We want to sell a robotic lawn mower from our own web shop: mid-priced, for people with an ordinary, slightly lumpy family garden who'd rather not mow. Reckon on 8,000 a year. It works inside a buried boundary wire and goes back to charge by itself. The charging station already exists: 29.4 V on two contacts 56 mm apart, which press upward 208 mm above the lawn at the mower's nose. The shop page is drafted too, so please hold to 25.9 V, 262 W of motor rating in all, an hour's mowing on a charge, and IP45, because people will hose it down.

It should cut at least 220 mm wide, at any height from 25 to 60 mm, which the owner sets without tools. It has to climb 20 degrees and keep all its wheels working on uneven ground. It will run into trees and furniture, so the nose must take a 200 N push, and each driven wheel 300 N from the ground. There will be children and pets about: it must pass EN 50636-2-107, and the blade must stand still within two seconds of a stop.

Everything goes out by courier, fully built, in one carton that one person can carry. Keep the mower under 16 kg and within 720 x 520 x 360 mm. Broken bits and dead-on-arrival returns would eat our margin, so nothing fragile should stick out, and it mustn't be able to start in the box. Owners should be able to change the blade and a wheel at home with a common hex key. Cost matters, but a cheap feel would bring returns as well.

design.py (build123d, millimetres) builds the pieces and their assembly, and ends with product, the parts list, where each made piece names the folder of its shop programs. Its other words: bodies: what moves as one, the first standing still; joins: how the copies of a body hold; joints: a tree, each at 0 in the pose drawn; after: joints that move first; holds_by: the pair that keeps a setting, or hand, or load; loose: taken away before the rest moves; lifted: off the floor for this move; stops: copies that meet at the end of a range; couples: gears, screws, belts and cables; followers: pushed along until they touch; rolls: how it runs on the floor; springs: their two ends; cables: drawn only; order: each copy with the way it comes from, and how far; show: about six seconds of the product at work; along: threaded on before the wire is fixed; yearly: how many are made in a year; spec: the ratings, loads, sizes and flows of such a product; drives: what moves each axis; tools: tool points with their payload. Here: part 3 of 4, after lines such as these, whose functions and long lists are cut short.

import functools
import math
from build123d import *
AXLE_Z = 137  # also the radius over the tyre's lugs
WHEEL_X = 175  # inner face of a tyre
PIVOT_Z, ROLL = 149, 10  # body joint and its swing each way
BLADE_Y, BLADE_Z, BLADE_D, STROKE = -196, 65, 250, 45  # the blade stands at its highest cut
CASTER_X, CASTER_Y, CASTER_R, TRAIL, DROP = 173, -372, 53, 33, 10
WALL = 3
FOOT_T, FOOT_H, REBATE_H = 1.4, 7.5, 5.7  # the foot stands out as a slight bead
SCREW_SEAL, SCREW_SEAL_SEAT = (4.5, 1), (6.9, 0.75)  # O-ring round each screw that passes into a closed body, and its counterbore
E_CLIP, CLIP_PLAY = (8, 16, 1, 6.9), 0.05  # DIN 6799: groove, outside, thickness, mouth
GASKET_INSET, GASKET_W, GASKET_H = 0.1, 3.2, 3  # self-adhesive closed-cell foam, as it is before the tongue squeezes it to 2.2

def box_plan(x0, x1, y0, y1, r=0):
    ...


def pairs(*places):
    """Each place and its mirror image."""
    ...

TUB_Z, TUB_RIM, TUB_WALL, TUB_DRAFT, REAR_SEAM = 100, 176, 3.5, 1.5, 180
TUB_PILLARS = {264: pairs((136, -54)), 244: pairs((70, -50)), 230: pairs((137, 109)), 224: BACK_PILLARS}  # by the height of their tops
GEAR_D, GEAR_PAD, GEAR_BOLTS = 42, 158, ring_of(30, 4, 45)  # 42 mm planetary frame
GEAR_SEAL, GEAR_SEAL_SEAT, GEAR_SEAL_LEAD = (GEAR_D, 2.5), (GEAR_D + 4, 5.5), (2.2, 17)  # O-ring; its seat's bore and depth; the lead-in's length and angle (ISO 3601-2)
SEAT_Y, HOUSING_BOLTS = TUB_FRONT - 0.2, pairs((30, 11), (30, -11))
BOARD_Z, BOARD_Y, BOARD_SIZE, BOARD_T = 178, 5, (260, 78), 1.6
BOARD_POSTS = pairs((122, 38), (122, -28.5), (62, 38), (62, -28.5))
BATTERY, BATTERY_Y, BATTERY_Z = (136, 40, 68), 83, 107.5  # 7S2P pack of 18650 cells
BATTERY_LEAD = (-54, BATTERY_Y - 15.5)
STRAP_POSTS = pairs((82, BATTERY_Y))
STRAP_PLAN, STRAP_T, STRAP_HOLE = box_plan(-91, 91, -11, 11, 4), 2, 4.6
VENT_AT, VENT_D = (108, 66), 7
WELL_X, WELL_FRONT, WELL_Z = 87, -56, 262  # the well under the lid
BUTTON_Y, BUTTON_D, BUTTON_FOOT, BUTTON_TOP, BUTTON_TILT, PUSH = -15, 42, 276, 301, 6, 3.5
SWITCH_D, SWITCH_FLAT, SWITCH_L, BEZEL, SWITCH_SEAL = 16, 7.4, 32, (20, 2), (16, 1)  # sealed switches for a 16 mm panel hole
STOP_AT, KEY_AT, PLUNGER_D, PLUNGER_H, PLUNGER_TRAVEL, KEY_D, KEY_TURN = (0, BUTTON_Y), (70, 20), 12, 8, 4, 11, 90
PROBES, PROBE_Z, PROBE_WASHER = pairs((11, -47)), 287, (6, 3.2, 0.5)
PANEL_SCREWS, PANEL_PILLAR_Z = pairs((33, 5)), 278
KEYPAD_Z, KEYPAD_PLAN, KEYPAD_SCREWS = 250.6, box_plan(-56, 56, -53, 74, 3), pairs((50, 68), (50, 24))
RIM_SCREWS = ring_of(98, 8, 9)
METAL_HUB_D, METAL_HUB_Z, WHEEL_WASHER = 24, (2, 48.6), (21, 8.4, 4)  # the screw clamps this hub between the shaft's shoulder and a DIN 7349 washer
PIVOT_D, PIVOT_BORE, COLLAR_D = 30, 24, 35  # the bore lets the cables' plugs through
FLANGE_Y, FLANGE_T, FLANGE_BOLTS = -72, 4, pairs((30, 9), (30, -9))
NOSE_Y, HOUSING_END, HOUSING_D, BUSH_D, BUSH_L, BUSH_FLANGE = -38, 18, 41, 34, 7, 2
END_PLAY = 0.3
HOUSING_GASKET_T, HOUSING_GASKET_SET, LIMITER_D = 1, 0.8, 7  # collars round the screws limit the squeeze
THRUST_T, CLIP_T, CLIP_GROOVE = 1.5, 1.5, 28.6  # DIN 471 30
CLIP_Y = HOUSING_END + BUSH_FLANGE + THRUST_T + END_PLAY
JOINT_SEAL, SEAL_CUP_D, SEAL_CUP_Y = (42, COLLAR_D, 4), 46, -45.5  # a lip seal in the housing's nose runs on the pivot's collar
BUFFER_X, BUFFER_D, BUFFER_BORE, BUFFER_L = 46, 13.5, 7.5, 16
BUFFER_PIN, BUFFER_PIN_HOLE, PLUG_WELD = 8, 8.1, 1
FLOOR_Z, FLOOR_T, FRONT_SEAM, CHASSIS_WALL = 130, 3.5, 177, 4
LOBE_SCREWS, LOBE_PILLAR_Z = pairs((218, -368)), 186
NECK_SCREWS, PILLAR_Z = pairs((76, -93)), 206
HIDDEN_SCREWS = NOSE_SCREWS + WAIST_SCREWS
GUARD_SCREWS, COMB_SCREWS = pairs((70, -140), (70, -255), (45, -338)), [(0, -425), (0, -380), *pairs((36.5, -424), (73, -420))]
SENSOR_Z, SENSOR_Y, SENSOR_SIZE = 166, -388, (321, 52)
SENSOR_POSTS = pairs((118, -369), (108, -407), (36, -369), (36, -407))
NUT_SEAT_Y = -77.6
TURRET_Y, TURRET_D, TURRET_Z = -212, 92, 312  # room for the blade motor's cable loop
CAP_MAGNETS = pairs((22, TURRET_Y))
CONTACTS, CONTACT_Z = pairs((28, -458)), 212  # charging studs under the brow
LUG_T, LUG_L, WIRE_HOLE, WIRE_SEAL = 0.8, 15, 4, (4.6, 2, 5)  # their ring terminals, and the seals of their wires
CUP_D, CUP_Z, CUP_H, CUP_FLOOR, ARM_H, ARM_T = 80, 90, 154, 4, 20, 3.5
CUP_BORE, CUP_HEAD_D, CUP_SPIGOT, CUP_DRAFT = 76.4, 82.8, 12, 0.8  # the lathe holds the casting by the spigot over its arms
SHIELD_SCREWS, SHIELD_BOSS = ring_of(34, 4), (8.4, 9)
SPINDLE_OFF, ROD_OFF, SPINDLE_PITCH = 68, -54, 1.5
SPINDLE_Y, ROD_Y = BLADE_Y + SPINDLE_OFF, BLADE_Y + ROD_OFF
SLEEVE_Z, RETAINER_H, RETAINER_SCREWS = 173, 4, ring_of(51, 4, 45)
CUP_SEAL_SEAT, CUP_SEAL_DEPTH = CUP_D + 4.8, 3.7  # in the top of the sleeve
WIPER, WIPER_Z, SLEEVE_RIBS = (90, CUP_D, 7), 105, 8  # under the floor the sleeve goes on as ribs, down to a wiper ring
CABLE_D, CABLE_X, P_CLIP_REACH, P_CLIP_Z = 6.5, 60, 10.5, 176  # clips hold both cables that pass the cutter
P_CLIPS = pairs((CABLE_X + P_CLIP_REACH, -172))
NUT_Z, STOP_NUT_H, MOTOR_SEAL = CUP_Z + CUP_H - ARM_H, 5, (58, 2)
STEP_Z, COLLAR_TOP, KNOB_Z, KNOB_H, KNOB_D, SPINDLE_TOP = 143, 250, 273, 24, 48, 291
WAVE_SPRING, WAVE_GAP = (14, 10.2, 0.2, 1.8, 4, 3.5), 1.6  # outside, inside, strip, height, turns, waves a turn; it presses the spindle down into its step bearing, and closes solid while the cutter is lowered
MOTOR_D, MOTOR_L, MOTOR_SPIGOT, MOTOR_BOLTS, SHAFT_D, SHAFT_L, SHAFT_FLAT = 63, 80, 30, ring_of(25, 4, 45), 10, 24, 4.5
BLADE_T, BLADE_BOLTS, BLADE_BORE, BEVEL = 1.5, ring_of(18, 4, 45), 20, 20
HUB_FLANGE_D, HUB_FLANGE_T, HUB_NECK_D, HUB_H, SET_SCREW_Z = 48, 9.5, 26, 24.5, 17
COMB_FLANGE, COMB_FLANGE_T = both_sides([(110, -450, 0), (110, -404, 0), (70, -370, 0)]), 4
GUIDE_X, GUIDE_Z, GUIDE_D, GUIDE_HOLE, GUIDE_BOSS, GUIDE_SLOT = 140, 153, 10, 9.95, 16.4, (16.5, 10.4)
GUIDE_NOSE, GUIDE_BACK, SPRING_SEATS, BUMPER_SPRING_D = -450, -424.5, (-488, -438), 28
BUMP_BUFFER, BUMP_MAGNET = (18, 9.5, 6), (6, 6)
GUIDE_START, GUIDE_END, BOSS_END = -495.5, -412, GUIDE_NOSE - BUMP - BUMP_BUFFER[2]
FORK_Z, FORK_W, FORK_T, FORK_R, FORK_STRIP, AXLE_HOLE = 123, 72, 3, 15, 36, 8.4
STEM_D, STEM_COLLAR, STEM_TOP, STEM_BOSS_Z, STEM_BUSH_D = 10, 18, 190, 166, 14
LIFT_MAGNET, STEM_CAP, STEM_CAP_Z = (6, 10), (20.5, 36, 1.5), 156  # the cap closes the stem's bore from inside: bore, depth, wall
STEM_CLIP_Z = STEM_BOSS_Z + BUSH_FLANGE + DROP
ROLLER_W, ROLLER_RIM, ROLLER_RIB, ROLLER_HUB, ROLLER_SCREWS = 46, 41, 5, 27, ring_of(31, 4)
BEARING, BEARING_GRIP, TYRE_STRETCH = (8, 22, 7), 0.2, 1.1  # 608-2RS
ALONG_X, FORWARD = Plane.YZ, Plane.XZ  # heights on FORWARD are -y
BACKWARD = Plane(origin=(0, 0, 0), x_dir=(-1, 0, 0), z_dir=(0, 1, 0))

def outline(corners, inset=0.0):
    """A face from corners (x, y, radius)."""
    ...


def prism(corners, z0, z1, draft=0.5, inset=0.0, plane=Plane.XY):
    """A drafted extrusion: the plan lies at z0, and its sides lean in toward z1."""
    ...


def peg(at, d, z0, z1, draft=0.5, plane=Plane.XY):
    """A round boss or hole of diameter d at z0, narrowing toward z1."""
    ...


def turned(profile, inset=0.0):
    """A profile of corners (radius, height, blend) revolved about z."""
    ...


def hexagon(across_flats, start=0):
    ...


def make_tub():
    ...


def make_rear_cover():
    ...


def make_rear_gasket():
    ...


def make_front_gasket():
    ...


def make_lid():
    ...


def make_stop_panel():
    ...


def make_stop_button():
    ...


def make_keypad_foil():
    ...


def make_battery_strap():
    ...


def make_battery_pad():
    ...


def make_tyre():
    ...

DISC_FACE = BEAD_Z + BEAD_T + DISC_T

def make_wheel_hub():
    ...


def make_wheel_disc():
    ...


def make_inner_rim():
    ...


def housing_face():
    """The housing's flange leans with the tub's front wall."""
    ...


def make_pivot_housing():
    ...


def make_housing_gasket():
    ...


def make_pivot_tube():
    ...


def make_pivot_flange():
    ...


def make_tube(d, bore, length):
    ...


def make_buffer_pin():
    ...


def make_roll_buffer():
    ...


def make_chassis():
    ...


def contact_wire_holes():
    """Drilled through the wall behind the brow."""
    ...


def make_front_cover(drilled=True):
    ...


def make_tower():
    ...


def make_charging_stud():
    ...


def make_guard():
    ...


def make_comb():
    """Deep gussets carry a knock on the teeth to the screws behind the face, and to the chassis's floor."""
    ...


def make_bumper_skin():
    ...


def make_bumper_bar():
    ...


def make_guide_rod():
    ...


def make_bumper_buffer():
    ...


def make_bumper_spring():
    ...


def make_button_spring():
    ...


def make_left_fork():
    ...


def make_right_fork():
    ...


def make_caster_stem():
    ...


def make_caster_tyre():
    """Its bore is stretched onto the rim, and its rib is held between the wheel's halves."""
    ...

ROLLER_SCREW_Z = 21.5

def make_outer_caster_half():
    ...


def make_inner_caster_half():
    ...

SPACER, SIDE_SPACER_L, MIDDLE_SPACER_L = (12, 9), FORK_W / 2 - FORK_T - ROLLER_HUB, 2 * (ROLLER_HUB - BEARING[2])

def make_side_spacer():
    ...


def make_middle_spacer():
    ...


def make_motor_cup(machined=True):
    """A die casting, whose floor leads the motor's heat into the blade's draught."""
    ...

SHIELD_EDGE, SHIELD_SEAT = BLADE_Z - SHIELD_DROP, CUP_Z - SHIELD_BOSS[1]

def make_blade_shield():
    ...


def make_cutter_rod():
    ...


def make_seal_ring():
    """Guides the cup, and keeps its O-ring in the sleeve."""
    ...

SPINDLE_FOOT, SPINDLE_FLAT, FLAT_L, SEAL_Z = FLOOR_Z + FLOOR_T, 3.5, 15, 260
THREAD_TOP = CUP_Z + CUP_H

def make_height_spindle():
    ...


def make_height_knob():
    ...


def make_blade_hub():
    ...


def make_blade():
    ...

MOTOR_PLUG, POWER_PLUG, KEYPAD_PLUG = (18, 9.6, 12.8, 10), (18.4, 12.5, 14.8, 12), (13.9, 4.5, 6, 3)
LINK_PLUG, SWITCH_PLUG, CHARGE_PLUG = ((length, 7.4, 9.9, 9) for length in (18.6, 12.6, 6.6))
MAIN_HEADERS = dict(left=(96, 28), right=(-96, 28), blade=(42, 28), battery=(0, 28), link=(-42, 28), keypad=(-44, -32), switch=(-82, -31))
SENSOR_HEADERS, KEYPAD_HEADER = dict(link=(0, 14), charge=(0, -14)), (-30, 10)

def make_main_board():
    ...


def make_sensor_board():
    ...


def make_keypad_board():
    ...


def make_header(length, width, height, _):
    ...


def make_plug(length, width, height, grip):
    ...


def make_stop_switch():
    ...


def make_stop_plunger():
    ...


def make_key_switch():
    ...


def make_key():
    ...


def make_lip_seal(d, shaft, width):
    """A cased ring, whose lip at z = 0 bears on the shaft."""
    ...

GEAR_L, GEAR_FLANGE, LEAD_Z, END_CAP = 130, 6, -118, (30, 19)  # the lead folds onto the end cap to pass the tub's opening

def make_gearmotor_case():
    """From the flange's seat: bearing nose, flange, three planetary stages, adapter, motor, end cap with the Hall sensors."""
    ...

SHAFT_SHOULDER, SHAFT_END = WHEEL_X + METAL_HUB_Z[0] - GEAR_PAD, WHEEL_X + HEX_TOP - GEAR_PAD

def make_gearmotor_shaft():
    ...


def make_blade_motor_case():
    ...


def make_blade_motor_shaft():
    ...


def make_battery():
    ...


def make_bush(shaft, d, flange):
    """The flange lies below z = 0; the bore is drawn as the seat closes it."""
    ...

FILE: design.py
def make_vent():
    with BuildPart() as vent:
        r, barb = VENT_D / 2, -TUB_WALL
        add(turned([(r - 1, -6), (r - 0.4, -6), (r + 0.4, barb), (r, barb), (r, 0), (6.5, 0), (6.5, 3), (5.5, 4), (0, 4), (0, 2), (r - 1, 2)]))
        add([prism(box_plan(-a, a, -b, b), -6, 0, 0) for a, b in ((5, 0.7), (0.7, 5))], mode=Mode.SUBTRACT)
    return vent.part


def make_stem_cap(bore, depth, wall):
    with BuildPart() as cap:
        add(turned([(bore / 2, 0, 0), (bore / 2 + wall, 0, 0), (bore / 2 + wall, depth + wall, 3), (0, depth + wall, 0), (0, depth, 0), (bore / 2, depth, 1.5)]))
    return cap.part


def make_ring_terminal():
    """Its barrel points along -x."""
    with BuildPart() as terminal:
        add([make_tube(11, 6.4, LUG_T), prism(box_plan(-LUG_L, -4, -1.5, 1.5), 0, LUG_T, 0), peg((0, 0), 3.4, -LUG_L, -8, 0, ALONG_X)])
    return terminal.part


def make_p_clip():
    """About its screw; the cable runs along y on the -x side."""
    centre, strap = (-P_CLIP_REACH, CABLE_D / 2 + 1), 1
    with BuildPart() as clip:
        add([peg(centre, CABLE_D + 2 * strap, -5, 5, 0, FORWARD), prism(box_plan(-P_CLIP_REACH + 0.5, 5, -5, 5), 0, 2 * strap, 0)])
        add([peg(centre, CABLE_D, -5, 5, 0, FORWARD), peg((0, 0), 3.8, 0, 2 * strap, 0)], mode=Mode.SUBTRACT)
    return clip.part


def make_tapping_screw(d, length):
    head, height = 1.88 * d, 0.81 * d
    with BuildPart() as screw:
        add(turned([(0, -length), (0.1 * d, -length), (d / 2, 0.8 * d - length), (d / 2, 0), (head / 2, 0), (head / 2, 0.58 * height), (0.33 * head, height), (0, height)]))
        add([prism(box_plan(-a, a, -b, b), height, 0.4 * height, 0) for a, b in ((0.5 * d, 0.12 * d), (0.12 * d, 0.5 * d))], mode=Mode.SUBTRACT)
    return screw.part


def make_socket_screw(d, length, head):
    """head: corners of the head's outline, radius and height."""
    with BuildPart() as screw:
        add(turned([(0, -length), (0.4 * d, -length), (d / 2, 0.1 * d - length), (d / 2, 0), *head, (0, head[-1][1])]))
        add(prism(hexagon(0.6 * d), head[-1][1], 0.45 * head[-1][1], 0), mode=Mode.SUBTRACT)
    return screw.part


def make_button_screw(d, length):
    r, height = {3: 5.7, 4: 7.6, 5: 9.5, 8: 14}[d] / 2, 0.55 * d
    return make_socket_screw(d, length, [(r, 0), (r, 0.15 * height), (0.9 * r, 0.42 * height), (0.68 * r, 0.78 * height), (0.42 * r, height)])


def make_cap_screw(d, length):
    r = 0.75 * d + 0.5
    return make_socket_screw(d, length, [(r, 0), (r, 0.9 * d), (r - 0.08 * d, d)])


def make_set_screw(d, length):
    with BuildPart() as screw:
        add(turned([(0, -length), (0.38 * d, -length), (d / 2, 0.6 - length), (d / 2, 0), (0, 0)]))
        add(prism(hexagon(d / 2), 0, -3, 0), mode=Mode.SUBTRACT)
    return screw.part


def make_nut(d, across_flats, height, collar=0):
    with BuildPart() as nut:
        add(prism(hexagon(across_flats), 0, height, 0))
        if collar:
            add(peg((0, 0), 0.94 * across_flats, height, height + collar, 20))
        add(peg((0, 0), d, 0, height + collar, 0), mode=Mode.SUBTRACT)
    return nut.part


def make_clip(groove, outside, thickness, mouth):
    with BuildPart() as clip:
        with BuildSketch():
            Circle(outside / 2)
            Circle(groove / 2, mode=Mode.SUBTRACT)
            Rectangle(outside, mouth, align=(Align.MIN, Align.CENTER), mode=Mode.SUBTRACT)
        extrude(amount=thickness)
    return clip.part


def make_o_ring(bore, cord):
    with BuildPart() as ring:
        Torus((bore + cord) / 2, cord / 2)
    return ring.part


def make_wave_spring(d, bore, strip, height, turns, waves):
    """Crest to crest: the troughs of each turn lie on the crests of the turn below, and both ends are level."""
    section, pitch, last_crest = Plane.XZ * outline(box_plan(bore / 2, d / 2, 0, strip)), height / turns, turns - 0.5 / waves

    def lift(turn):
        trough = pitch * (turn - 0.5) if turn > 1 else 0
        crest = pitch * (turn + 0.5) - strip - 0.02 if turn < last_crest - 1 else height - strip
        return trough + (crest - trough) * math.sin(math.pi * waves * turn) ** 2

    with BuildPart() as spring:
        loft([Pos(0, 0, lift(a / 360)) * section.rotate(Axis.Z, a) for a in range(0, int(360 * last_crest), 10)])
    return spring.part


def make_bearing_ring(outer):
    """The inner ring carries the row of balls, and the outer one the seals."""
    (bore, d, width), pitch = BEARING, sum(BEARING[:2]) / 4
    with BuildPart() as ring:
        add(turned(box_plan(pitch - 0.9, d / 2, 0, width) if outer else box_plan(bore / 2, pitch - 1, 0, width)))
        with Locations((0, 0, width / 2)):
            Torus(pitch, 2.05 if outer else 2, mode=Mode.SUBTRACT if outer else Mode.ADD)
    return ring.part


def make_pin(d, length):
    with BuildPart() as pin:
        Cylinder(d / 2, length, align=(Align.CENTER, Align.CENTER, Align.MIN))
        chamfer(pin.edges().filter_by(GeomType.CIRCLE), min(0.1 * d, length / 15))
    return pin.part


def make_insert(d, length):
    with BuildPart() as insert:
        add(turned([(d / 2, 0), (d / 2, -length), (d / 2 + 0.5, -length), (d / 2 + 0.5, 0)]))
    return insert.part


# ---- Places
UP, DOWN, LEFT, AHEAD, ASTERN = (0, 0, 1), (0, 0, -1), (1, 0, 0), (0, -1, 0), (0, 1, 0)
OVER, UNDER = Rot(0, 0, 0), Rot(0, 180, 0)  # a screw put in from above, or from below


def facing(point, way, x_dir=None):
    return Location(Plane(origin=point, z_dir=way, x_dir=x_dir or (ASTERN if way[0] else LEFT)))


def spots(places, z, turn=OVER, frame=Pos()):
    return [frame * Pos(x, y, z) * turn for x, y in places]


SIDES = (1, -1)
WHEELS = [facing((side * WHEEL_X, 0, AXLE_Z), (side, 0, 0)) for side in SIDES]
GEARS = [facing((side * GEAR_PAD, 0, AXLE_Z), (side, 0, 0)) for side in SIDES]
FORKS = [Pos(side * CASTER_X, CASTER_Y, FORK_Z) for side in SIDES]
ROLLERS = [facing((side * CASTER_X, CASTER_Y + TRAIL, CASTER_R), (side, 0, 0)) for side in SIDES]
GUIDES = [facing((side * GUIDE_X, 0, GUIDE_Z), ASTERN) for side in SIDES]
JOINT = Pos(0, 0, PIVOT_Z) * Location(BACKWARD)
CUTTER, SPINDLE = Pos(0, BLADE_Y), Pos(0, SPINDLE_Y)
MAIN, SENSOR = Pos(0, BOARD_Y, BOARD_Z), Pos(0, SENSOR_Y, SENSOR_Z)
SEAL_SINK = SCREW_SEAL_SEAT[1] / 2
MOTOR_Z, BEARING_Z = CUP_Z + CUP_FLOOR, ROLLER_HUB - BEARING[2]


def on_main(*names):
    return spots([MAIN_HEADERS[name] for name in names], BOARD_T, frame=MAIN)


MOTOR_SOCKETS, POWER_SOCKETS = on_main("left", "right", "blade"), on_main("battery")
LINK_SOCKETS = on_main("link") + spots([SENSOR_HEADERS["link"]], BOARD_T, frame=SENSOR)
CHARGE_SOCKETS = spots([SENSOR_HEADERS["charge"]], BOARD_T, frame=SENSOR)
SWITCH_SOCKETS, SWITCHES = on_main("switch"), spots([STOP_AT, KEY_AT], WELL_Z)
KEYPAD_SOCKETS = on_main("keypad") + spots([KEYPAD_HEADER], KEYPAD_Z, UNDER)


def copies(piece, places):
    return [place * piece for place in places]


def at_each(frames, *heights, turn=OVER, places=((0, 0),)):
    return [spot for frame in frames for z in heights for spot in spots(places, z, turn, frame)]


if __name__ == "__main__":
    cover_screw, board_screw, short_screw = make_tapping_screw(4.2, 16), make_tapping_screw(2.9, 9.5), make_tapping_screw(3.5, 13)
    magnet, screw_seal = make_pin(6, 3), make_o_ring(*SCREW_SEAL)
    assembly = Compound(children=[
        Pos() * make_tub(),  # Tub-1
        Pos(*VENT_AT, TUB_Z + TUB_WALL) * make_vent(),  # Vent-1
        *copies(make_insert(5, 8), at_each(GEARS, 0, places=GEAR_BOLTS)),  # Gear insert
        *copies(make_o_ring(*GEAR_SEAL), at_each(GEARS, -(GEAR_SEAL_SEAT[1] + GEAR_SEAL_LEAD[0]) / 2)),  # Gear seal
        *copies(make_gearmotor_case(), GEARS),  # Gearmotor case
        *copies(make_gearmotor_shaft(), GEARS),  # Gearmotor shaft
        *copies(make_cap_screw(5, 14), at_each(GEARS, GEAR_FLANGE, places=GEAR_BOLTS)),  # Gear screw
        JOINT * make_pivot_housing(),  # Pivot housing-1
        *copies(make_bush(PIVOT_D, BUSH_D, 40), [JOINT * Pos(0, 0, NOSE_Y), JOINT * Pos(0, 0, HOUSING_END) * UNDER]),  # Pivot bush
        JOINT * Location(housing_face()) * Pos(0, 0, (HOUSING_GASKET_SET - HOUSING_GASKET_T) / 2) * make_housing_gasket(),  # Housing gasket-1
        *copies(make_tapping_screw(4.8, 19), spots(HOUSING_BOLTS, SEAT_Y, UNDER, JOINT)),  # Housing screw
        JOINT * Pos(0, 0, SEAL_CUP_Y + 0.5) * make_lip_seal(*JOINT_SEAL),  # Joint seal-1
        Pos(0, BATTERY_Y, BATTERY_Z) * make_battery(),  # Battery-1
        Pos(0, BATTERY_Y, BATTERY_Z + BATTERY[2]) * make_battery_pad(),  # Battery pad-1
        Pos(0, BATTERY_Y, BOARD_Z) * make_battery_strap(),  # Battery strap-1
        *copies(cover_screw, spots(STRAP_POSTS, BOARD_Z + STRAP_T)),  # Strap screw
        MAIN * make_main_board(),  # Main board-1
        *copies(board_screw, spots(BOARD_POSTS, BOARD_Z + BOARD_T)),  # Main board screw
        *copies(make_header(*MOTOR_PLUG), MOTOR_SOCKETS),  # Motor header
        *copies(make_plug(*MOTOR_PLUG), MOTOR_SOCKETS),  # Motor plug
        *copies(make_header(*POWER_PLUG), POWER_SOCKETS),  # Battery header
        *copies(make_plug(*POWER_PLUG), POWER_SOCKETS),  # Battery plug
        *copies(make_header(*LINK_PLUG), LINK_SOCKETS),  # Link header
        *copies(make_plug(*LINK_PLUG), LINK_SOCKETS),  # Link plug
        *copies(make_header(*CHARGE_PLUG), CHARGE_SOCKETS),  # Charge header
        *copies(make_plug(*CHARGE_PLUG), CHARGE_SOCKETS),  # Charge plug
        *copies(make_header(*KEYPAD_PLUG), KEYPAD_SOCKETS),  # Keypad header
        *copies(make_plug(*KEYPAD_PLUG), KEYPAD_SOCKETS),  # Keypad plug
        *copies(make_header(*SWITCH_PLUG), SWITCH_SOCKETS),  # Switch header
        *copies(make_plug(*SWITCH_PLUG), SWITCH_SOCKETS),  # Switch plug
        Pos(0, 0, REAR_SEAM + REBATE_H - GASKET_H) * make_rear_gasket(),  # Rear gasket-1
        Pos() * make_rear_cover(),  # Rear cover-1
        *copies(cover_screw, [spot for top, places in TUB_PILLARS.items() for spot in spots(places, top - WALL, UNDER)]),  # Rear cover screw
        *copies(screw_seal, [spot for top, places in TUB_PILLARS.items() for spot in spots(places, top - SEAL_SINK)]),  # Rear screw seal
        Pos(0, 0, KEYPAD_Z) * make_keypad_board(),  # Keypad board-1
        *copies(board_screw, spots(KEYPAD_SCREWS, KEYPAD_Z, UNDER)),  # Keypad screw
        Pos(0, 0, WELL_Z) * make_keypad_foil(),  # Keypad foil-1
        Pos() * make_lid(),  # Lid-1
        Pos() * make_stop_panel(),  # Stop panel-1
        *copies(short_screw, spots(PANEL_SCREWS, PANEL_PILLAR_Z - WALL, UNDER)),  # Panel screw
        *copies(screw_seal, spots(PANEL_SCREWS, PANEL_PILLAR_Z - SEAL_SINK) + spots(PROBES, WELL_Z - SEAL_SINK)),  # Panel seal
        *copies(make_tube(*PROBE_WASHER), spots(PROBES, PROBE_Z)),  # Probe washer
        *copies(make_cap_screw(3, 40), spots(PROBES, PROBE_Z + PROBE_WASHER[2])),  # Rain probe
        *copies(make_nut(3, 5.5, 2.4), spots(PROBES, KEYPAD_Z, UNDER)),  # Probe nut
        Pos(0, BUTTON_Y, WELL_Z) * make_button_spring(),  # Button spring-1
        Pos(0, BUTTON_Y, BUTTON_FOOT) * make_stop_button(),  # Stop button-1
        SWITCHES[0] * make_stop_switch(),  # Stop switch-1
        SWITCHES[0] * make_stop_plunger(),  # Stop plunger-1
        SWITCHES[1] * make_key_switch(),  # Key switch-1
        SWITCHES[1] * make_key(),  # Key-1
        *copies(make_o_ring(*SWITCH_SEAL), at_each(SWITCHES, -SEAL_SINK)),  # Switch seal
        *copies(make_nut(SWITCH_D, 19, 3), at_each(SWITCHES, -WALL, turn=UNDER)),  # Switch nut
        *copies(make_tyre(), WHEELS),  # Tyre
        *copies(make_wheel_disc(), WHEELS),  # Wheel disc
        *copies(make_wheel_hub(), WHEELS),  # Wheel hub
        *copies(make_inner_rim(), WHEELS),  # Inner rim
        *copies(make_tapping_screw(3.5, 16), at_each(WHEELS, DISC_FACE, places=RIM_SCREWS)),  # Rim screw
        *copies(make_tube(*WHEEL_WASHER), at_each(WHEELS, METAL_HUB_Z[1])),  # Wheel washer
        *copies(make_button_screw(8, 20), at_each(WHEELS, METAL_HUB_Z[1] + WHEEL_WASHER[2])),  # Wheel screw
        JOINT * make_pivot_tube(),  # Pivot tube-1
        JOINT * Pos(0, 0, FLANGE_Y) * make_pivot_flange(),  # Pivot flange-1
        *copies(make_buffer_pin(), spots(pairs((BUFFER_X, 0)), FLANGE_Y + PLUG_WELD, frame=JOINT)),  # Buffer pin
        *copies(make_roll_buffer(), spots(pairs((BUFFER_X, 0)), FLANGE_Y + FLANGE_T, frame=JOINT)),  # Roll buffer
        JOINT * Pos(0, 0, FLANGE_Y - 1.35) * make_o_ring(PIVOT_D, 2),  # Pivot seal-1
        *copies(make_button_screw(5, 20), spots(FLANGE_BOLTS, FLANGE_Y + FLANGE_T, frame=JOINT)),  # Flange screw
        *copies(make_tube(10, 5.1, 1), spots(FLANGE_BOLTS, NUT_SEAT_Y, UNDER, JOINT)),  # Flange washer
        *copies(make_nut(5, 8, 4.7, 1.5), spots(FLANGE_BOLTS, NUT_SEAT_Y - 1, UNDER, JOINT)),  # Flange nut
        JOINT * Pos(0, 0, HOUSING_END + BUSH_FLANGE + END_PLAY / 2) * make_tube(42, PIVOT_D + 0.1, THRUST_T),  # Thrust washer-1
        JOINT * Pos(0, 0, CLIP_Y + 0.05) * Rot(0, 0, 90) * make_clip(CLIP_GROOVE, 35.6, CLIP_T, 3),  # Retaining ring-1
        Pos() * make_chassis(),  # Chassis-1
        Pos() * make_guard(),  # Guard-1
        *copies(cover_screw, spots(GUARD_SCREWS, FLOOR_Z - WALL, UNDER)),  # Guard screw

        Pos() * make_comb(),  # Comb-1
        *copies(cover_screw, spots(COMB_SCREWS, FLOOR_Z - COMB_FLANGE_T, UNDER)),  # Comb screw
        SENSOR * make_sensor_board(),  # Sensor board-1
        *copies(board_screw, spots(SENSOR_POSTS, SENSOR_Z + BOARD_T)),  # Sensor board screw
        Pos(0, 0, FRONT_SEAM + REBATE_H - GASKET_H) * make_front_gasket(),  # Front gasket-1
        Pos() * make_front_cover(),  # Front cover-1
        *copies(cover_screw, spots(NECK_SCREWS + HIDDEN_SCREWS, PILLAR_Z - WALL, UNDER)),  # Front cover screw
        *copies(make_tapping_screw(4.2, 70), spots(LOBE_SCREWS, FLOOR_Z, UNDER)),  # Lobe screw
        *copies(screw_seal, spots(NECK_SCREWS + HIDDEN_SCREWS, PILLAR_Z - SEAL_SINK) + spots(LOBE_SCREWS, LOBE_PILLAR_Z - SEAL_SINK)),  # Front screw seal
        *copies(make_charging_stud(), spots(CONTACTS, CONTACT_Z - LUG_T)),  # Charging stud
        *copies(make_ring_terminal(), [Pos(x, y, CONTACT_Z - LUG_T) * Rot(0, 0, 180 * (x < 0)) for x, y in CONTACTS]),  # Ring terminal
        *copies(make_tube(*WIRE_SEAL), [facing((x, y - 2.5, z), AHEAD) for x, y, z in contact_wire_holes()]),  # Wire seal
        *copies(magnet, spots(CAP_MAGNETS, TURRET_Z - 3)),  # Cover magnet
        Pos() * make_tower(),  # Tower-1
        *copies(magnet, spots(CAP_MAGNETS, TURRET_Z)),  # Tower magnet
        Pos() * make_bumper_bar(),  # Bumper bar-1
        Pos() * make_bumper_skin(),  # Bumper skin-1
        *copies(make_guide_rod(), at_each(GUIDES, GUIDE_START)),  # Guide rod
        *copies(make_bumper_buffer(), at_each(GUIDES, BOSS_END)),  # Bumper buffer
        *copies(make_pin(*BUMP_MAGNET), at_each(GUIDES, GUIDE_END - BUMP_MAGNET[1])),  # Bumper magnet
        *copies(make_clip(*E_CLIP), at_each(GUIDES, GUIDE_BACK, turn=Rot(0, 0, -90))),  # Bumper clip
        *copies(make_bumper_spring(), at_each(GUIDES, SPRING_SEATS[0])),  # Bumper spring
        *copies(make_bush(STEM_D, STEM_BUSH_D, 20), [spot for x in (CASTER_X, -CASTER_X) for spot in (Pos(x, CASTER_Y, FLOOR_Z), Pos(x, CASTER_Y, STEM_BOSS_Z) * UNDER)]),  # Caster bush
        FORKS[0] * make_left_fork(),  # Left fork-1
        FORKS[1] * make_right_fork(),  # Right fork-1
        *copies(make_caster_stem(), FORKS),  # Caster stem
        *copies(make_clip(*E_CLIP), at_each(FORKS, STEM_CLIP_Z - FORK_Z + 0.02)),  # Stem clip
        *copies(make_pin(*LIFT_MAGNET), at_each(FORKS, STEM_TOP - FORK_Z - LIFT_MAGNET[1])),  # Lift magnet
        *copies(make_stem_cap(*STEM_CAP), at_each(FORKS, STEM_CAP_Z - FORK_Z)),  # Stem cap
        *copies(make_caster_tyre(), ROLLERS),  # Caster tyre
        *copies(make_outer_caster_half(), ROLLERS),  # Outer caster half
        *copies(make_inner_caster_half(), at_each(ROLLERS, 0, turn=UNDER)),  # Inner caster half
        *copies(make_tapping_screw(3.5, 32), at_each(ROLLERS, ROLLER_SCREW_Z, places=ROLLER_SCREWS)),  # Caster screw
        *copies(make_bearing_ring(outer=True), at_each(ROLLERS, BEARING_Z, -ROLLER_HUB)),  # Bearing outer ring
        *copies(make_bearing_ring(outer=False), at_each(ROLLERS, BEARING_Z, -ROLLER_HUB)),  # Bearing inner ring
        *copies(make_middle_spacer(), at_each(ROLLERS, -BEARING_Z)),  # Middle spacer
        *copies(make_side_spacer(), at_each(ROLLERS, ROLLER_HUB, -ROLLER_HUB - SIDE_SPACER_L)),  # Side spacer
        *copies(make_tube(24, 8.4, 2), at_each(ROLLERS, FORK_W / 2)),  # Axle washer
        *copies(make_button_screw(8, 85), at_each(ROLLERS, FORK_W / 2 + 2)),  # Axle bolt
        *copies(make_nut(8, 13, 6.8), at_each(ROLLERS, -FORK_W / 2, turn=UNDER)),  # Axle nut
        Pos(0, ROD_Y, FLOOR_Z + FLOOR_T) * make_cutter_rod(),  # Cutter rod-1
        *copies(make_p_clip(), [Pos(x, y, P_CLIP_Z) * Rot(0, 0, 180 * (x < 0)) for x, y in P_CLIPS]),  # Cable clip
        *copies(short_screw, spots(P_CLIPS, P_CLIP_Z + 2)),  # Cable clip screw
        CUTTER * Pos(0, 0, SLEEVE_Z - CUP_SEAL_DEPTH + 1.5) * make_o_ring(CUP_D, 3),  # Cup seal-1
        CUTTER * Pos(0, 0, WIPER_Z) * make_lip_seal(*WIPER),  # Cup wiper-1
        CUTTER * Pos(0, 0, SLEEVE_Z) * make_seal_ring(),  # Seal ring-1
        *copies(short_screw, spots(RETAINER_SCREWS, SLEEVE_Z + WALL, frame=CUTTER)),  # Seal ring screw
        CUTTER * Pos(0, 0, CUP_Z) * make_motor_cup(),  # Motor cup-1
        CUTTER * make_blade_shield(),  # Blade shield-1
        *copies(make_button_screw(4, 10), spots(SHIELD_SCREWS, SHIELD_SEAT - WALL, UNDER, CUTTER)),  # Shield screw
        *copies(make_nut(10, 16, STOP_NUT_H), at_each([SPINDLE], NUT_Z - STROKE - STOP_NUT_H, NUT_Z - STROKE - 2 * STOP_NUT_H)),  # Stop nut
        CUTTER * Pos(0, 0, MOTOR_Z - 0.75) * make_o_ring(*MOTOR_SEAL),  # Motor seal-1
        CUTTER * Pos(0, 0, MOTOR_Z) * make_blade_motor_case(),  # Blade motor case-1
        CUTTER * Pos(0, 0, MOTOR_Z) * make_blade_motor_shaft(),  # Blade motor shaft-1
        *copies(make_button_screw(5, 12), spots(MOTOR_BOLTS, CUP_Z, UNDER, CUTTER)),  # Motor screw
        SPINDLE * make_height_spindle(),  # Height spindle-1
        SPINDLE * Pos(0, 0, SEAL_Z + 1) * make_o_ring(7.5, 1.5),  # Spindle seal-1
        SPINDLE * Pos(0, 0, COLLAR_TOP) * make_wave_spring(*WAVE_SPRING),  # Wave spring-1
        SPINDLE * Pos(0, 0, KNOB_Z) * make_height_knob(),  # Height knob-1
        SPINDLE * Pos(0, 0, SPINDLE_TOP + 3) * make_button_screw(4, 10),  # Knob screw-1
        CUTTER * Pos(0, 0, BLADE_Z + BLADE_T) * make_blade_hub(),  # Blade hub-1
        facing((SHAFT_FLAT + 8, BLADE_Y, BLADE_Z + BLADE_T + SET_SCREW_Z), LEFT) * make_set_screw(5, 8),  # Hub set screw-1
        CUTTER * Pos(0, 0, BLADE_Z) * UNDER * make_button_screw(5, 14),  # Hub screw-1
        CUTTER * Pos(0, 0, BLADE_Z) * make_blade(),  # Blade-1
        *copies(make_button_screw(5, 10), spots(BLADE_BOLTS, BLADE_Z, UNDER, CUTTER)),  # Blade screw
    ])


def named(name, first, last=None):
    return [f"{name}-{k}" for k in range(first, (last or first) + 1)]


def of_side(k, **counts):
    """The copies on the left (0) or the right (1), from how many of each piece a side has."""
    return [copy for name, count in counts.items() for copy in named(name.replace("_", " "), k * count + 1, (k + 1) * count)]


def made(material, finish, **more):
    return dict(material=material, finish=finish, **more)


def bought(name, finish="stainless steel", **more):
    return dict(bought=name, finish=finish, **more)


def tapped(d, pitch, places, z0, z1, male=False):
    return [{"male": male, "d": d, "pitch": pitch, "from": [x, y, z0], "to": [x, y, z1]} for x, y in places]


def put(names, way=UP, travel=40):
    return {"put": [names] if isinstance(names, str) else names, "from": way, "travel": travel}


def lead(d, radius, *stations, finish="black rubber"):
    """A cable along straight runs between stations (body, x, y, z), with bends of this radius."""
    points = [Vector(station[1:]) for station in stations]
    ways = [(b - a).normalized() for a, b in zip(points, points[1:])]
    through = [(stations[0][0], points[0], ways[0])]
    for station, point, a, b in zip(stations[1:], points[1:], ways, ways[1:]):
        reach = radius * math.tan(math.radians(a.get_angle(b)) / 2)
        through += [(station[0], point - a * reach, a), (station[0], point + b * reach, b)]
    through.append((stations[-1][0], points[-1], ways[-1]))
    return {"d": d, "finish": finish, "through": [[body, [round(v, 2) for v in point], [round(v, 3) for v in way]] for body, point, way in through]}


def plug_end(body, socket, sizes, beyond=0):
    return (body, *(socket * Pos(0, 0, sizes[2] + sizes[3] + beyond)).position)


LIGHT, DARK, BLACK, STEEL = "#c9cacb plastic", "#2e2e30 plastic", "#1c1c1d plastic", "stainless steel"
MADE = {
    "Tub": made("PP-GF30", BLACK), "Rear cover": made("ASA", LIGHT), "Lid": made("ASA", LIGHT), "Stop panel": made("ASA", LIGHT), "Stop button": made("ASA", "#d0201c plastic"),
    "Rear gasket": made("foam", "black rubber"), "Front gasket": made("foam", "black rubber"), "Keypad foil": made("PET", DARK),
    "Battery strap": made("stainless steel 304", STEEL), "Battery pad": made("foam", "black rubber"),
    "Button spring": made("stainless steel 304", STEEL), "Bumper spring": made("stainless steel 304", STEEL),
    "Main board": made("FR4", "green"), "Sensor board": made("FR4", "green"), "Keypad board": made("FR4", "green"),
    "Tyre": made("rubber EPDM", "black rubber"), "Wheel disc": made("PA6-GF30", BLACK), "Inner rim": made("PA6-GF30", BLACK), "Wheel hub": made("aluminium 6061-T6", "aluminium"),
    "Pivot housing": made("PA6-GF30", BLACK), "Bumper buffer": made("rubber EPDM", "black rubber"), "Housing gasket": made("rubber EPDM", "black rubber"),
    "Buffer pin": made("stainless steel 304", STEEL), "Cutter rod": made("stainless steel 304", STEEL),
    "Pivot tube": made("stainless steel 304", STEEL), "Pivot flange": made("stainless steel 304", STEEL), "Roll buffer": made("rubber EPDM", "black rubber"),
    "Chassis": made("PP-GF30", DARK), "Guard": made("PP-GF30", DARK), "Comb": made("PP-GF30", DARK), "Front cover": made("ASA", LIGHT), "Tower": made("ASA", LIGHT),
    "Charging stud": made("stainless steel 304", STEEL), "Bumper bar": made("PP-GF30", BLACK), "Bumper skin": made("TPE", BLACK), "Guide rod": made("stainless steel 304", STEEL),
    "Left fork": made("stainless steel 304", STEEL), "Right fork": made("stainless steel 304", STEEL), "Caster stem": made("stainless steel 304", STEEL),
    "Caster tyre": made("rubber EPDM", "black rubber"), "Outer caster half": made("PA6-GF30", BLACK), "Inner caster half": made("PA6-GF30", BLACK),
    "Middle spacer": made("stainless steel 304", STEEL), "Side spacer": made("stainless steel 304", STEEL),
    "Seal ring": made("acetal (POM)", BLACK), "Height knob": made("ASA", DARK), "Blade shield": made("PP-GF30", BLACK),
    "Motor cup": made("aluminium A380", "aluminium", threads=tapped(10, SPINDLE_PITCH, [(0, SPINDLE_OFF)], CUP_H - ARM_H, CUP_H)),
    "Height spindle": made("stainless steel 303", STEEL, threads=tapped(10, SPINDLE_PITCH, [(0, 0)], STEP_Z + 2, THREAD_TOP - 3, True) + tapped(4, 0.7, [(0, 0)], SPINDLE_TOP, SPINDLE_TOP - 10)),
    "Blade hub": made("aluminium 6061-T6", "aluminium"), "Blade": made("stainless steel 420", STEEL),
}
GEARMOTOR = "brushless gear motor 42 mm, 24 V 71 W, three stages 124:1, with Hall sensors and shaft seal"
BLADE_MOTOR = "brushless motor 63 mm, 24 V 120 W, 3000 rpm, with Hall sensors and sealed ball bearings"
STOP_SWITCH = "push switch 16 mm IP67, two positive-opening NC contacts 30 V 1 A that open at 1.5 of its 4 mm, with lead"
KEY_SWITCH = "key switch 16 mm IP67, on-off 30 V 2 A, key comes out when off, with lead"
CONNECTORS = {"Motor": ("Mini-Fit Plus 8-way, 13 A", 3), "Battery": ("Mega-Fit 6-way, 23 A a contact", 6), "Link": ("Micro-Fit 10-way, 5 A", 1.5), "Charge": ("Micro-Fit 2-way, 5 A", 0.5),
              "Switch": ("Micro-Fit 6-way, 5 A", 1), "Keypad": ("JST PH 6-way, 2 A", 0.5)}
SWITCH_THREAD = tapped(SWITCH_D, 1, [(0, 0)], -1, -12, True)
# The screws of wheels, caster axles, gearmotors, blade motor, hub, blade, shield and knob have a locking patch, and the probes' nuts a drop of locker; the catalogue names leave that out
BOUGHT = {
    "Vent": bought("snap-in membrane vent 7 with seal", BLACK, material="PA6", grams=1), "Gear insert": bought("INSERT M5x8", "brass"),
    "Gearmotor case": bought(GEARMOTOR, "zinc steel", material="steel", grams=840),
    "Gearmotor shaft": bought(GEARMOTOR, material="steel", grams=160, threads=tapped(8, 1.25, [(0, 0)], SHAFT_END, SHAFT_END - 20)),
    "Blade motor case": bought(BLADE_MOTOR, "aluminium", material="steel", grams=1000, threads=tapped(5, 0.8, MOTOR_BOLTS, 0, 11)),
    "Blade motor shaft": bought(BLADE_MOTOR, material="steel", grams=50, threads=tapped(5, 0.8, [(0, 0)], -SHAFT_L, 12 - SHAFT_L)),
    "Battery": bought("lithium-ion battery pack 7S2P of 20 A cells, 25.9 V 5 Ah, with 35 A protection board and thermistor", "#27508f plastic", material="PVC", grams=740),
    **{f"{name} {part}": bought(f"connector {part} {kind}", "white plastic", material="PA6", grams=grams) for name, (kind, grams) in CONNECTORS.items() for part in ("header", "plug")},
    **{name: bought(size, "black rubber") for name, size in {"Gear seal": "ORING 42x2.5", "Pivot seal": "ORING 30x2", "Cup seal": "ORING 80x3", "Spindle seal": "ORING 7.5x1.5", "Switch seal": "ORING 16x1", "Motor seal": "ORING 58x2"}.items()},
    **{f"{name} seal": bought("ORING 4.5x1", "black rubber") for name in ("Rear screw", "Front screw", "Panel")},
    **{f"{name} screw": bought("TAPPING 4.2x16") for name in ("Strap", "Rear cover", "Guard", "Comb", "Front cover")},
    **{f"{name} screw": bought("TAPPING 2.9x9.5") for name in ("Main board", "Keypad", "Sensor board")},
    **{f"{name} magnet": bought(f"MAGNET {size}", "nickel") for name, size in dict(Cover="6x3", Tower="6x3", Bumper="6x6", Lift="6x10").items()},
    **{name: bought(size) for name, size in {
        "Gear screw": "ISO4762 M5x14", "Housing screw": "TAPPING 4.8x19", "Panel screw": "TAPPING 3.5x13", "Seal ring screw": "TAPPING 3.5x13", "Rim screw": "TAPPING 3.5x16",
        "Caster screw": "TAPPING 3.5x32", "Lobe screw": "TAPPING 4.2x70", "Rain probe": "ISO4762 M3x40", "Probe nut": "ISO4032 M3", "Shield screw": "ISO7380 M4x10", "Wheel screw": "ISO7380 M8x20",
        "Flange screw": "ISO7380 M5x20", "Flange nut": "ISO7040 M5", "Bumper clip": "DIN6799 8", "Stem clip": "DIN6799 8",
        "Axle bolt": "ISO7380 M8x85", "Axle nut": "ISO4032 M8", "Stop nut": "ISO4035 M10", "Cable clip screw": "TAPPING 3.5x13",
        "Motor screw": "ISO7380 M5x12", "Knob screw": "ISO7380 M4x10", "Hub set screw": "ISO4026 M5x8", "Hub screw": "ISO7380 M5x14", "Blade screw": "ISO7380 M5x10"}.items()},
    **{f"Bearing {ring} ring": bought("sealed ball bearing 608-2RS", material="stainless steel", grams=grams) for ring, grams in (("outer", 8), ("inner", 4))},
    "Pivot bush": bought("flanged polymer plain bearing 30 x 34 x 9", "grey plastic", material="acetal (POM)", grams=3.5),
    "Caster bush": bought("flanged polymer plain bearing 10 x 14 x 9", "grey plastic", material="acetal (POM)", grams=1.4),
    "Stop switch": bought(STOP_SWITCH, BLACK, material="PA6", grams=12, threads=SWITCH_THREAD), "Stop plunger": bought(STOP_SWITCH, BLACK, material="PA6", grams=1.5),
    "Key switch": bought(KEY_SWITCH, "nickel", material="zinc", grams=22, threads=SWITCH_THREAD), "Key": bought(KEY_SWITCH, "nickel", material="brass", grams=10),
    "Switch nut": bought("panel nut M16 x 1", "nickel", material="brass", grams=2.7, threads=tapped(SWITCH_D, 1, [(0, 0)], 0, 3)),
    "Joint seal": bought("shaft seal 35 x 42 x 4, greased", "black rubber", material="rubber NBR", grams=3),
    "Cup wiper": bought("wiper ring 80 x 90 x 7", "black rubber", material="rubber NBR", grams=12),
    "Wheel washer": bought("heavy washer DIN 7349 8.4", "blackened steel", material="stainless steel", grams=9),
    "Flange washer": bought("bonded seal washer M5", material="stainless steel", grams=0.5),
    "Probe washer": bought("sealing washer 3.2 x 6 x 0.5", "white plastic", material="PA6", grams=0.02),
    "Stem cap": bought("end cap 20.5 x 32", "black rubber", material="silicone", grams=4),
    "Wire seal": bought("single-wire grommet 2 x 4.6", "black rubber", material="silicone", grams=0.1),
    "Ring terminal": bought("ring terminal M6 for 0.75 mm2", material="stainless steel", grams=0.8),
    "Cable clip": bought("P-clip 6.5", "white plastic", material="PA6", grams=0.7),
    "Axle washer": bought("large washer DIN 9021 8.4", material="stainless steel", grams=6),
    "Thrust washer": bought("support washer DIN 988 30 x 42 x 1.5", material="stainless steel", grams=8),
    "Wave spring": bought("crest-to-crest wave spring 14 x 10.2 x 0.2, 4 turns of 3.5 waves, free 2.5, 20 N at 1.6", material="stainless steel", grams=0.4, flexible=True),
    "Retaining ring": bought("circlip DIN 471 30 x 1.5", material="spring steel", grams=3, flexible=True),
}
HANDS, FORK_NAMES = ("left", "right"), ("Left fork-1", "Right fork-1")


def wheel_steps(k):
    out = (SIDES[k], 0, 0)
    disc = {"group": f"{HANDS[k]} disc", "steps": [{"put": of_side(k, Wheel_hub=1)}, put(of_side(k, Wheel_disc=1), out, 50)]}
    return [{"group": f"{HANDS[k]} wheel", "steps": [{"put": of_side(k, Inner_rim=1)}, put(of_side(k, Tyre=1), out), disc, put(f"@{HANDS[k]} disc", out, 50), put(of_side(k, Rim_screw=8), out, 25)]},
            put(f"@{HANDS[k]} wheel", out, 60), put(of_side(k, Wheel_washer=1), out, 10), put(of_side(k, Wheel_screw=1), out, 25)]


def gear_steps(k):
    out = (SIDES[k], 0, 0)
    return [put(of_side(k, Gear_insert=4), out, 12), put(of_side(k, Gear_seal=1), out, 10), put(of_side(k, Gearmotor_case=1, Gearmotor_shaft=1), out, GEAR_L + 5), put(of_side(k, Gear_screw=4), out, 20)]


def caster_steps(k):
    out, back, hand = (SIDES[k], 0, 0), (-SIDES[k], 0, 0), HANDS[k]
    outer, inner = ([f"Bearing outer ring-{n}", f"Bearing inner ring-{n}"] for n in (2 * k + 1, 2 * k + 2))
    roller = [{"put": of_side(k, Inner_caster_half=1)}, put(inner, back, 10), put(of_side(k, Caster_tyre=1), out), put(of_side(k, Middle_spacer=1), out, 50),
              put(of_side(k, Outer_caster_half=1), out), put(of_side(k, Caster_screw=4), out), put(outer, out, 10)]
    fork = [{"put": [FORK_NAMES[k]]}, put(of_side(k, Caster_stem=1), UP, 10), put(of_side(k, Axle_nut=1), back, 15), put(of_side(k, Lift_magnet=1), UP, 15), {"group": f"{hand} roller", "steps": roller}, put(f"@{hand} roller", DOWN, 90),
            put(of_side(k, Side_spacer=2), DOWN, 60), put(of_side(k, Axle_washer=1), out, 10), put(of_side(k, Axle_bolt=1), out, 90)]
    return [{"group": f"{hand} caster", "steps": fork}, put(f"@{hand} caster", DOWN, 75), {"put": of_side(k, Stem_clip=1), "path": [[-16, 0, 0], [0, 0, 40]]}, put(of_side(k, Stem_cap=1))]


FRONT_STEPS = [
    {"put": ["Chassis-1"]}, put(["Caster bush-1", "Caster bush-3"], DOWN, 15), put(["Caster bush-2", "Caster bush-4"], UP, 15), put("Pivot seal-1", ASTERN, 10), put("Cup wiper-1", DOWN, 15),
    {"group": "pivot", "steps": [{"put": ["Pivot tube-1"]}, put("Pivot flange-1", AHEAD, 15), put(named("Buffer pin", 1, 2), ASTERN, 10), put(named("Roll buffer", 1, 2), ASTERN, 20)]},
    put("@pivot", ASTERN, 15), put(named("Flange screw", 1, 4), ASTERN, 25),
    {"put": named("Flange washer", 1, 4), "path": [[0, -14, 0], [0, 0, 60]]}, {"put": named("Flange nut", 1, 4), "path": [[0, -12, 0], [0, 0, 60]]},
    put("Guard-1", DOWN, 60), put(named("Guard screw", 1, 6), DOWN, 20),
    *caster_steps(0), *caster_steps(1),
    put(named("Bumper spring", 1, 2), AHEAD, 30),
    {"group": "bumper", "steps": [{"put": ["Bumper bar-1"]}, put("Bumper skin-1", AHEAD, 50), put(named("Guide rod", 1, 2), ASTERN, 30), put(named("Bumper buffer", 1, 2), ASTERN, 70),
                                  put(named("Bumper magnet", 1, 2), ASTERN, 10)]},
    put("@bumper", AHEAD, 80), put(named("Bumper clip", 1, 2), DOWN, 40),
    {"group": "sensor board", "steps": [{"put": ["Sensor board-1"]}, put(["Link header-2", "Charge header-1"], UP, 10)]}, put("@sensor board", UP, 50), put(named("Sensor board screw", 1, 8), UP, 15),
    put(named("Cable clip", 1, 2)), put(named("Cable clip screw", 1, 2), UP, 20),
    put("Cutter rod-1", UP, 45), put("Cup seal-1", UP, 90), put("Seal ring-1", UP, 90), put(named("Seal ring screw", 1, 4), UP, 20),
    {"group": "cutter", "steps": [
        {"put": ["Motor cup-1"]}, put("Motor seal-1", UP, CUP_H + CUP_SPIGOT), put(["Blade motor case-1", "Blade motor shaft-1"], UP, CUP_H + CUP_SPIGOT + SHAFT_L), put(named("Motor screw", 1, 4), DOWN, 15),
        put("Height spindle-1", UP, 115), put("Stop nut-1", DOWN, 50), put("Stop nut-2", DOWN, 45), put("Wave spring-1", UP, 45), put("Spindle seal-1", UP, 35)]},
    put("@cutter", UP, 190),
]
REAR_COVER_STEPS = [
    {"put": ["Rear cover-1"]}, put(["Rear gasket-1"], DOWN, 15), put(["Keypad foil-1", *named("Panel seal", 1, 4), *named("Switch seal", 1, 2)], UP, 40),
    put(["Stop switch-1", "Stop plunger-1"], UP, 60), put(["Key switch-1", "Key-1"], UP, 60), put(named("Switch nut", 1, 2), DOWN, 40), put("Lid-1", UP, 40), put("Button spring-1", UP, 45),
    {"group": "stop", "steps": [{"put": ["Stop panel-1"]}, put("Stop button-1", DOWN, 45)]}, put("@stop", UP, 45), put(named("Panel screw", 1, 2), DOWN, 35),
    {"group": "keypad", "steps": [{"put": ["Keypad board-1"]}, put("Keypad header-2", DOWN, 10)]}, put("@keypad", DOWN, 80), put(named("Keypad screw", 1, 4), DOWN, 15),
    put(named("Probe washer", 1, 2), UP, 10), put(named("Rain probe", 1, 2), UP, 50), put(named("Probe nut", 1, 2), DOWN, 10), put("Keypad plug-2", DOWN, 15),
]

# Supply rails
#   BAT  25.9 V (21 to 29.4), 30 A fuse: the pack, by a 6-core lead (two cores of 2.5 mm2 and two contacts a pole, thermistor pair) to the battery header
#   VM   25.9 V, 13.6 A rated and 29 A peak: BAT through the 30 A safety relay and a precharge resistor, which a transistor switch bridges 0.3 s later, to nine half bridges with gate drivers, three for each motor
#   5V   5 V, 5 mA: a regulator on ON for the lower gate drivers of each motor
#   ON   25.9 V, 1 A fuse: BAT through the key switch, by a 2-core lead; it feeds the step-down module, the relay's coil and the lower gate drivers, so with the key out no motor runs and the pack gives no current
#   3V3  3.3 V, 0.5 A: step-down module on ON or the dock, for controller, Bluetooth, tilt sensor, Hall sensors, sensor board and keypad
#   CHG  29.4 V, 2.3 A, 4 A fuse: the two studs under the brow, by 0.75 mm2 wires to the sensor board, on through the link cable, a diode, a shunt and the charge switch to BAT;
#        the controller reads the dock's voltage and the current, and opens the switch when the pack is full, frozen or hot
# Loads and sensors
#   wheel motors, 3.7 A (9 A peak), and blade motor, 6.2 A (11 A peak): 8-core leads (three phases of 1 mm2, three Hall signals, 3V3, ground); a shunt reports each motor's current.
#          The motors' Hall sensors are open-drain types for 3.3 V; each line has a pull-up and a filter on the main board
#   brake: when the relay drops, its back contact puts 2.2 ohms across the bridges, with no help from the controller. From 1,300 rpm down the controller shorts the blade's windings
#          by the three lower transistors, so that the blade stands within 2 s; it shorts the wheel motors' windings too, which holds the mower to a creep on a slope
#   wire coils, bumper and lift Hall sensors: on the sensor board, 10-core link cable through the pivot; only a field of the right sign means free or on the ground, so a lost magnet or core stops the mower
#   keys, lamps, rain probes: on the keypad board, 6-core keypad cable
#   stop switch: 4-core lead. One NC contact lies in the relay's coil circuit; the other clears a latch, which holds relay and transistor switch open until the controller sets it again after a key is pressed.
#   The controller reads the voltage behind each of the two before every start, and so finds one that has stuck; its program is left out
# The leads to both covers are 300 long or more, and lie in loops: each cover stands beside its base while they are plugged in
RISER_Y, MOTOR_TOP, CABLE_Z = 53, MOTOR_Z + MOTOR_L, P_CLIP_Z + 1 + CABLE_D / 2  # cables rise between the main board and the battery
SWITCH_PLUG_AT = plug_end("rear", SWITCH_SOCKETS[0], SWITCH_PLUG)[1:]
CABLES = [
    *(lead(6, 21, ("rear", side * (GEAR_PAD + LEAD_Z), END_CAP[0] / 2, AXLE_Z), ("rear", side * (GEAR_PAD + LEAD_Z), RISER_Y, AXLE_Z), ("rear", side * (GEAR_PAD + LEAD_Z), RISER_Y, 226.4),
           plug_end("rear", socket, MOTOR_PLUG, 24), plug_end("rear", socket, MOTOR_PLUG)) for side, socket in zip(SIDES, MOTOR_SOCKETS)),
    lead(8, 24, ("rear", *BATTERY_LEAD, BATTERY_Z + BATTERY[2]), ("rear", *BATTERY_LEAD, 243.4), plug_end("rear", POWER_SOCKETS[0], POWER_PLUG, 37), plug_end("rear", POWER_SOCKETS[0], POWER_PLUG), finish="red plastic"),
    lead(CABLE_D, 22, plug_end("rear", MOTOR_SOCKETS[2], MOTOR_PLUG), plug_end("rear", MOTOR_SOCKETS[2], MOTOR_PLUG, 32), ("rear", -4, RISER_Y, 234.4), ("rear", -4, RISER_Y, PIVOT_Z),
         ("front", -4, -100, PIVOT_Z), ("front", -CABLE_X, -140, CABLE_Z), ("front", -CABLE_X, -202, CABLE_Z), ("front", -27, -238, 204), ("front", -27, -238, 298), ("cutter", 8, -203, 298), ("cutter", 8, -203, MOTOR_TOP)),
    lead(CABLE_D, 21, plug_end("rear", LINK_SOCKETS[0], LINK_PLUG), plug_end("rear", LINK_SOCKETS[0], LINK_PLUG, 25), ("rear", 4, RISER_Y, 223.5), ("rear", 4, RISER_Y, PIVOT_Z),
         ("front", 4, -100, PIVOT_Z), ("front", CABLE_X, -140, CABLE_Z), ("front", CABLE_X, -280, CABLE_Z), ("front", 38, -322, 211.5), plug_end("front", LINK_SOCKETS[1], LINK_PLUG, 25), plug_end("front", LINK_SOCKETS[1], LINK_PLUG), finish="grey plastic"),
    lead(4, 14, plug_end("rear", KEYPAD_SOCKETS[0], KEYPAD_PLUG), plug_end("rear", KEYPAD_SOCKETS[0], KEYPAD_PLUG, 24), ("rear", 110, -27, 212.6), ("rear", 110, 6, 221.6),
         plug_end("rear", KEYPAD_SOCKETS[1], KEYPAD_PLUG, 20), plug_end("rear", KEYPAD_SOCKETS[1], KEYPAD_PLUG), finish="grey plastic"),
    lead(4, 12, ("rear", *STOP_AT, WELL_Z - SWITCH_L), ("rear", *STOP_AT, 215), ("rear", -128, -8, 215), ("rear", -128, 18, 228), ("rear", -53, 18, 236),
         ("rear", -53, SWITCH_PLUG_AT[1], 236), ("rear", SWITCH_PLUG_AT[0] + 3, SWITCH_PLUG_AT[1], 236), ("rear", SWITCH_PLUG_AT[0] + 3, *SWITCH_PLUG_AT[1:]), finish="red plastic"),
    lead(3, 9, ("rear", *KEY_AT, WELL_Z - SWITCH_L), ("rear", *KEY_AT, 209), ("rear", -125, 14, 209), ("rear", -125, SWITCH_PLUG_AT[1], 209),
         ("rear", SWITCH_PLUG_AT[0] - 3, SWITCH_PLUG_AT[1], 209), ("rear", SWITCH_PLUG_AT[0] - 3, *SWITCH_PLUG_AT[1:])),
    *(lead(2, 7, ("front", x - side * LUG_L, y, CONTACT_Z - LUG_T), ("front", hole[0], y, hole[2]), ("front", hole[0], -415, hole[2]), ("front", side * 135, -408, 206), ("front", side * 135, -388, 201),
           ("front", side * 1.5, SENSOR_Y + SENSOR_HEADERS["charge"][1], 201), ("front", side * 1.5, *plug_end("front", CHARGE_SOCKETS[0], CHARGE_PLUG)[2:]), finish=colour)
      for side, (x, y), hole, colour in zip(SIDES, CONTACTS, contact_wire_holes(), ("red plastic", "black plastic"))),
]
TURNS = 360 * STROKE / SPINDLE_PITCH

product = {
    "name": "Jointed robotic lawn mower",
    "yearly": 8000,
    "pieces": {**{name: {"folder": name.lower().replace(" ", "_"), **piece} for name, piece in MADE.items()}, **BOUGHT},
    "bodies": {
        "rear": ["Tub-1"],
        **{f"{hand} wheel": of_side(k, Gearmotor_shaft=1, Tyre=1, Wheel_disc=1, Wheel_hub=1, Inner_rim=1, Rim_screw=8, Wheel_washer=1, Wheel_screw=1) for k, hand in enumerate(HANDS)},
        "lid": ["Lid-1"],
        "button": ["Stop button-1"],
        "plunger": ["Stop plunger-1"],
        "key": ["Key-1"],
        "front": of_side(0, Chassis=1, Pivot_tube=1, Pivot_flange=1, Buffer_pin=2, Roll_buffer=2, Pivot_seal=1, Flange_screw=4, Flange_washer=4, Flange_nut=4, Thrust_washer=1, Retaining_ring=1, Guard=1,
                         Guard_screw=6, Comb=1, Comb_screw=6, Sensor_board=1, Sensor_board_screw=8, Charge_header=1, Charge_plug=1, Front_gasket=1, Front_cover=1, Front_cover_screw=8, Lobe_screw=2,
                         Charging_stud=2, Cover_magnet=2, Bumper_spring=2, Caster_bush=4, Cutter_rod=1, Cup_seal=1, Seal_ring=1, Seal_ring_screw=4,
                         Front_screw_seal=10, Cup_wiper=1, Ring_terminal=2, Wire_seal=2, Stem_cap=2, Cable_clip=2, Cable_clip_screw=2) + ["Link header-2", "Link plug-2"],
        "tower": of_side(0, Tower=1, Tower_magnet=2),
        "bumper": of_side(0, Bumper_bar=1, Bumper_skin=1, Guide_rod=2, Bumper_buffer=2, Bumper_magnet=2, Bumper_clip=2),
        **{f"{hand} caster": [FORK_NAMES[k], *of_side(k, Caster_stem=1, Stem_clip=1, Lift_magnet=1, Bearing_inner_ring=2, Middle_spacer=1, Side_spacer=2, Axle_washer=1, Axle_bolt=1, Axle_nut=1)] for k, hand in enumerate(HANDS)},
        **{f"{hand} roller": of_side(k, Caster_tyre=1, Outer_caster_half=1, Inner_caster_half=1, Caster_screw=4, Bearing_outer_ring=2) for k, hand in enumerate(HANDS)},
        "knob": of_side(0, Height_spindle=1, Stop_nut=2, Spindle_seal=1, Wave_spring=1, Height_knob=1, Knob_screw=1),
        "cutter": of_side(0, Motor_cup=1, Motor_seal=1, Blade_motor_case=1, Motor_screw=4, Blade_shield=1, Shield_screw=4),
        "blade": of_side(0, Blade_motor_shaft=1, Blade_hub=1, Hub_set_screw=1, Hub_screw=1, Blade=1, Blade_screw=4),
    },
    "joins": [
        *([copy, host, "press"] for host, some in {
            "Tub-1": named("Gear insert", 1, 8), "Pivot housing-1": [*named("Pivot bush", 1, 2), "Joint seal-1"],
            "Chassis-1": [*named("Caster bush", 1, 4), *named("Stem cap", 1, 2), "Cutter rod-1", "Cup seal-1", "Cup wiper-1"], "Front cover-1": named("Charging stud", 1, 2) + named("Wire seal", 1, 2),
            "Bumper bar-1": named("Guide rod", 1, 2)}.items() for copy in some),
        *([f"{name} buffer-{n}", f"{host}-{n}", "press"] for n in (1, 2) for name, host in dict(Roll="Buffer pin", Bumper="Guide rod").items()),
        *([f"Bearing outer ring-{2 * k + n}", f"{half} caster half-{k + 1}", "press"] for k in (0, 1) for n, half in ((1, "Outer"), (2, "Inner"))),
        ["Pivot flange-1", "Pivot tube-1", "weld"], *([f"{name}-{k + 1}", fork, "weld"] for k, fork in enumerate(FORK_NAMES) for name in ("Caster stem", "Axle nut")),
        *([f"{name}-{n}", host.format(n), "weld"] for n in (1, 2) for name, host in {"Buffer pin": "Pivot flange-1", "Ring terminal": "Charging stud-{}"}.items()),
        ["Bumper skin-1", "Bumper bar-1", "overmould"], *([f"Wheel disc-{n}", f"Wheel hub-{n}", "overmould"] for n in (1, 2)), ["Vent-1", "Tub-1", "snap"],
        ["Keypad foil-1", "Rear cover-1", "glue"], ["Battery pad-1", "Battery strap-1", "glue"], ["Rear gasket-1", "Rear cover-1", "glue"], ["Front gasket-1", "Front cover-1", "glue"],
        *([f"{name} magnet-{n}", host.format(n), "glue"] for n in (1, 2) for name, host in dict(Cover="Front cover-1", Tower="Tower-1", Bumper="Guide rod-{}", Lift="Caster stem-{}").items()),
        *([header, board, "solder"] for board, some in {"Main board-1": [*named("Motor header", 1, 3), "Battery header-1", "Link header-1", "Keypad header-1", "Switch header-1"],
                                                        "Sensor board-1": ["Link header-2", "Charge header-1"], "Keypad board-1": ["Keypad header-2"]}.items() for header in some),
        *([f"{name} plug-{n}", f"{name} header-{n}", "press"] for name, count in dict(Motor=3, Battery=1, Link=2, Charge=1, Switch=1, Keypad=2).items() for n in range(1, count + 1)),
    ],
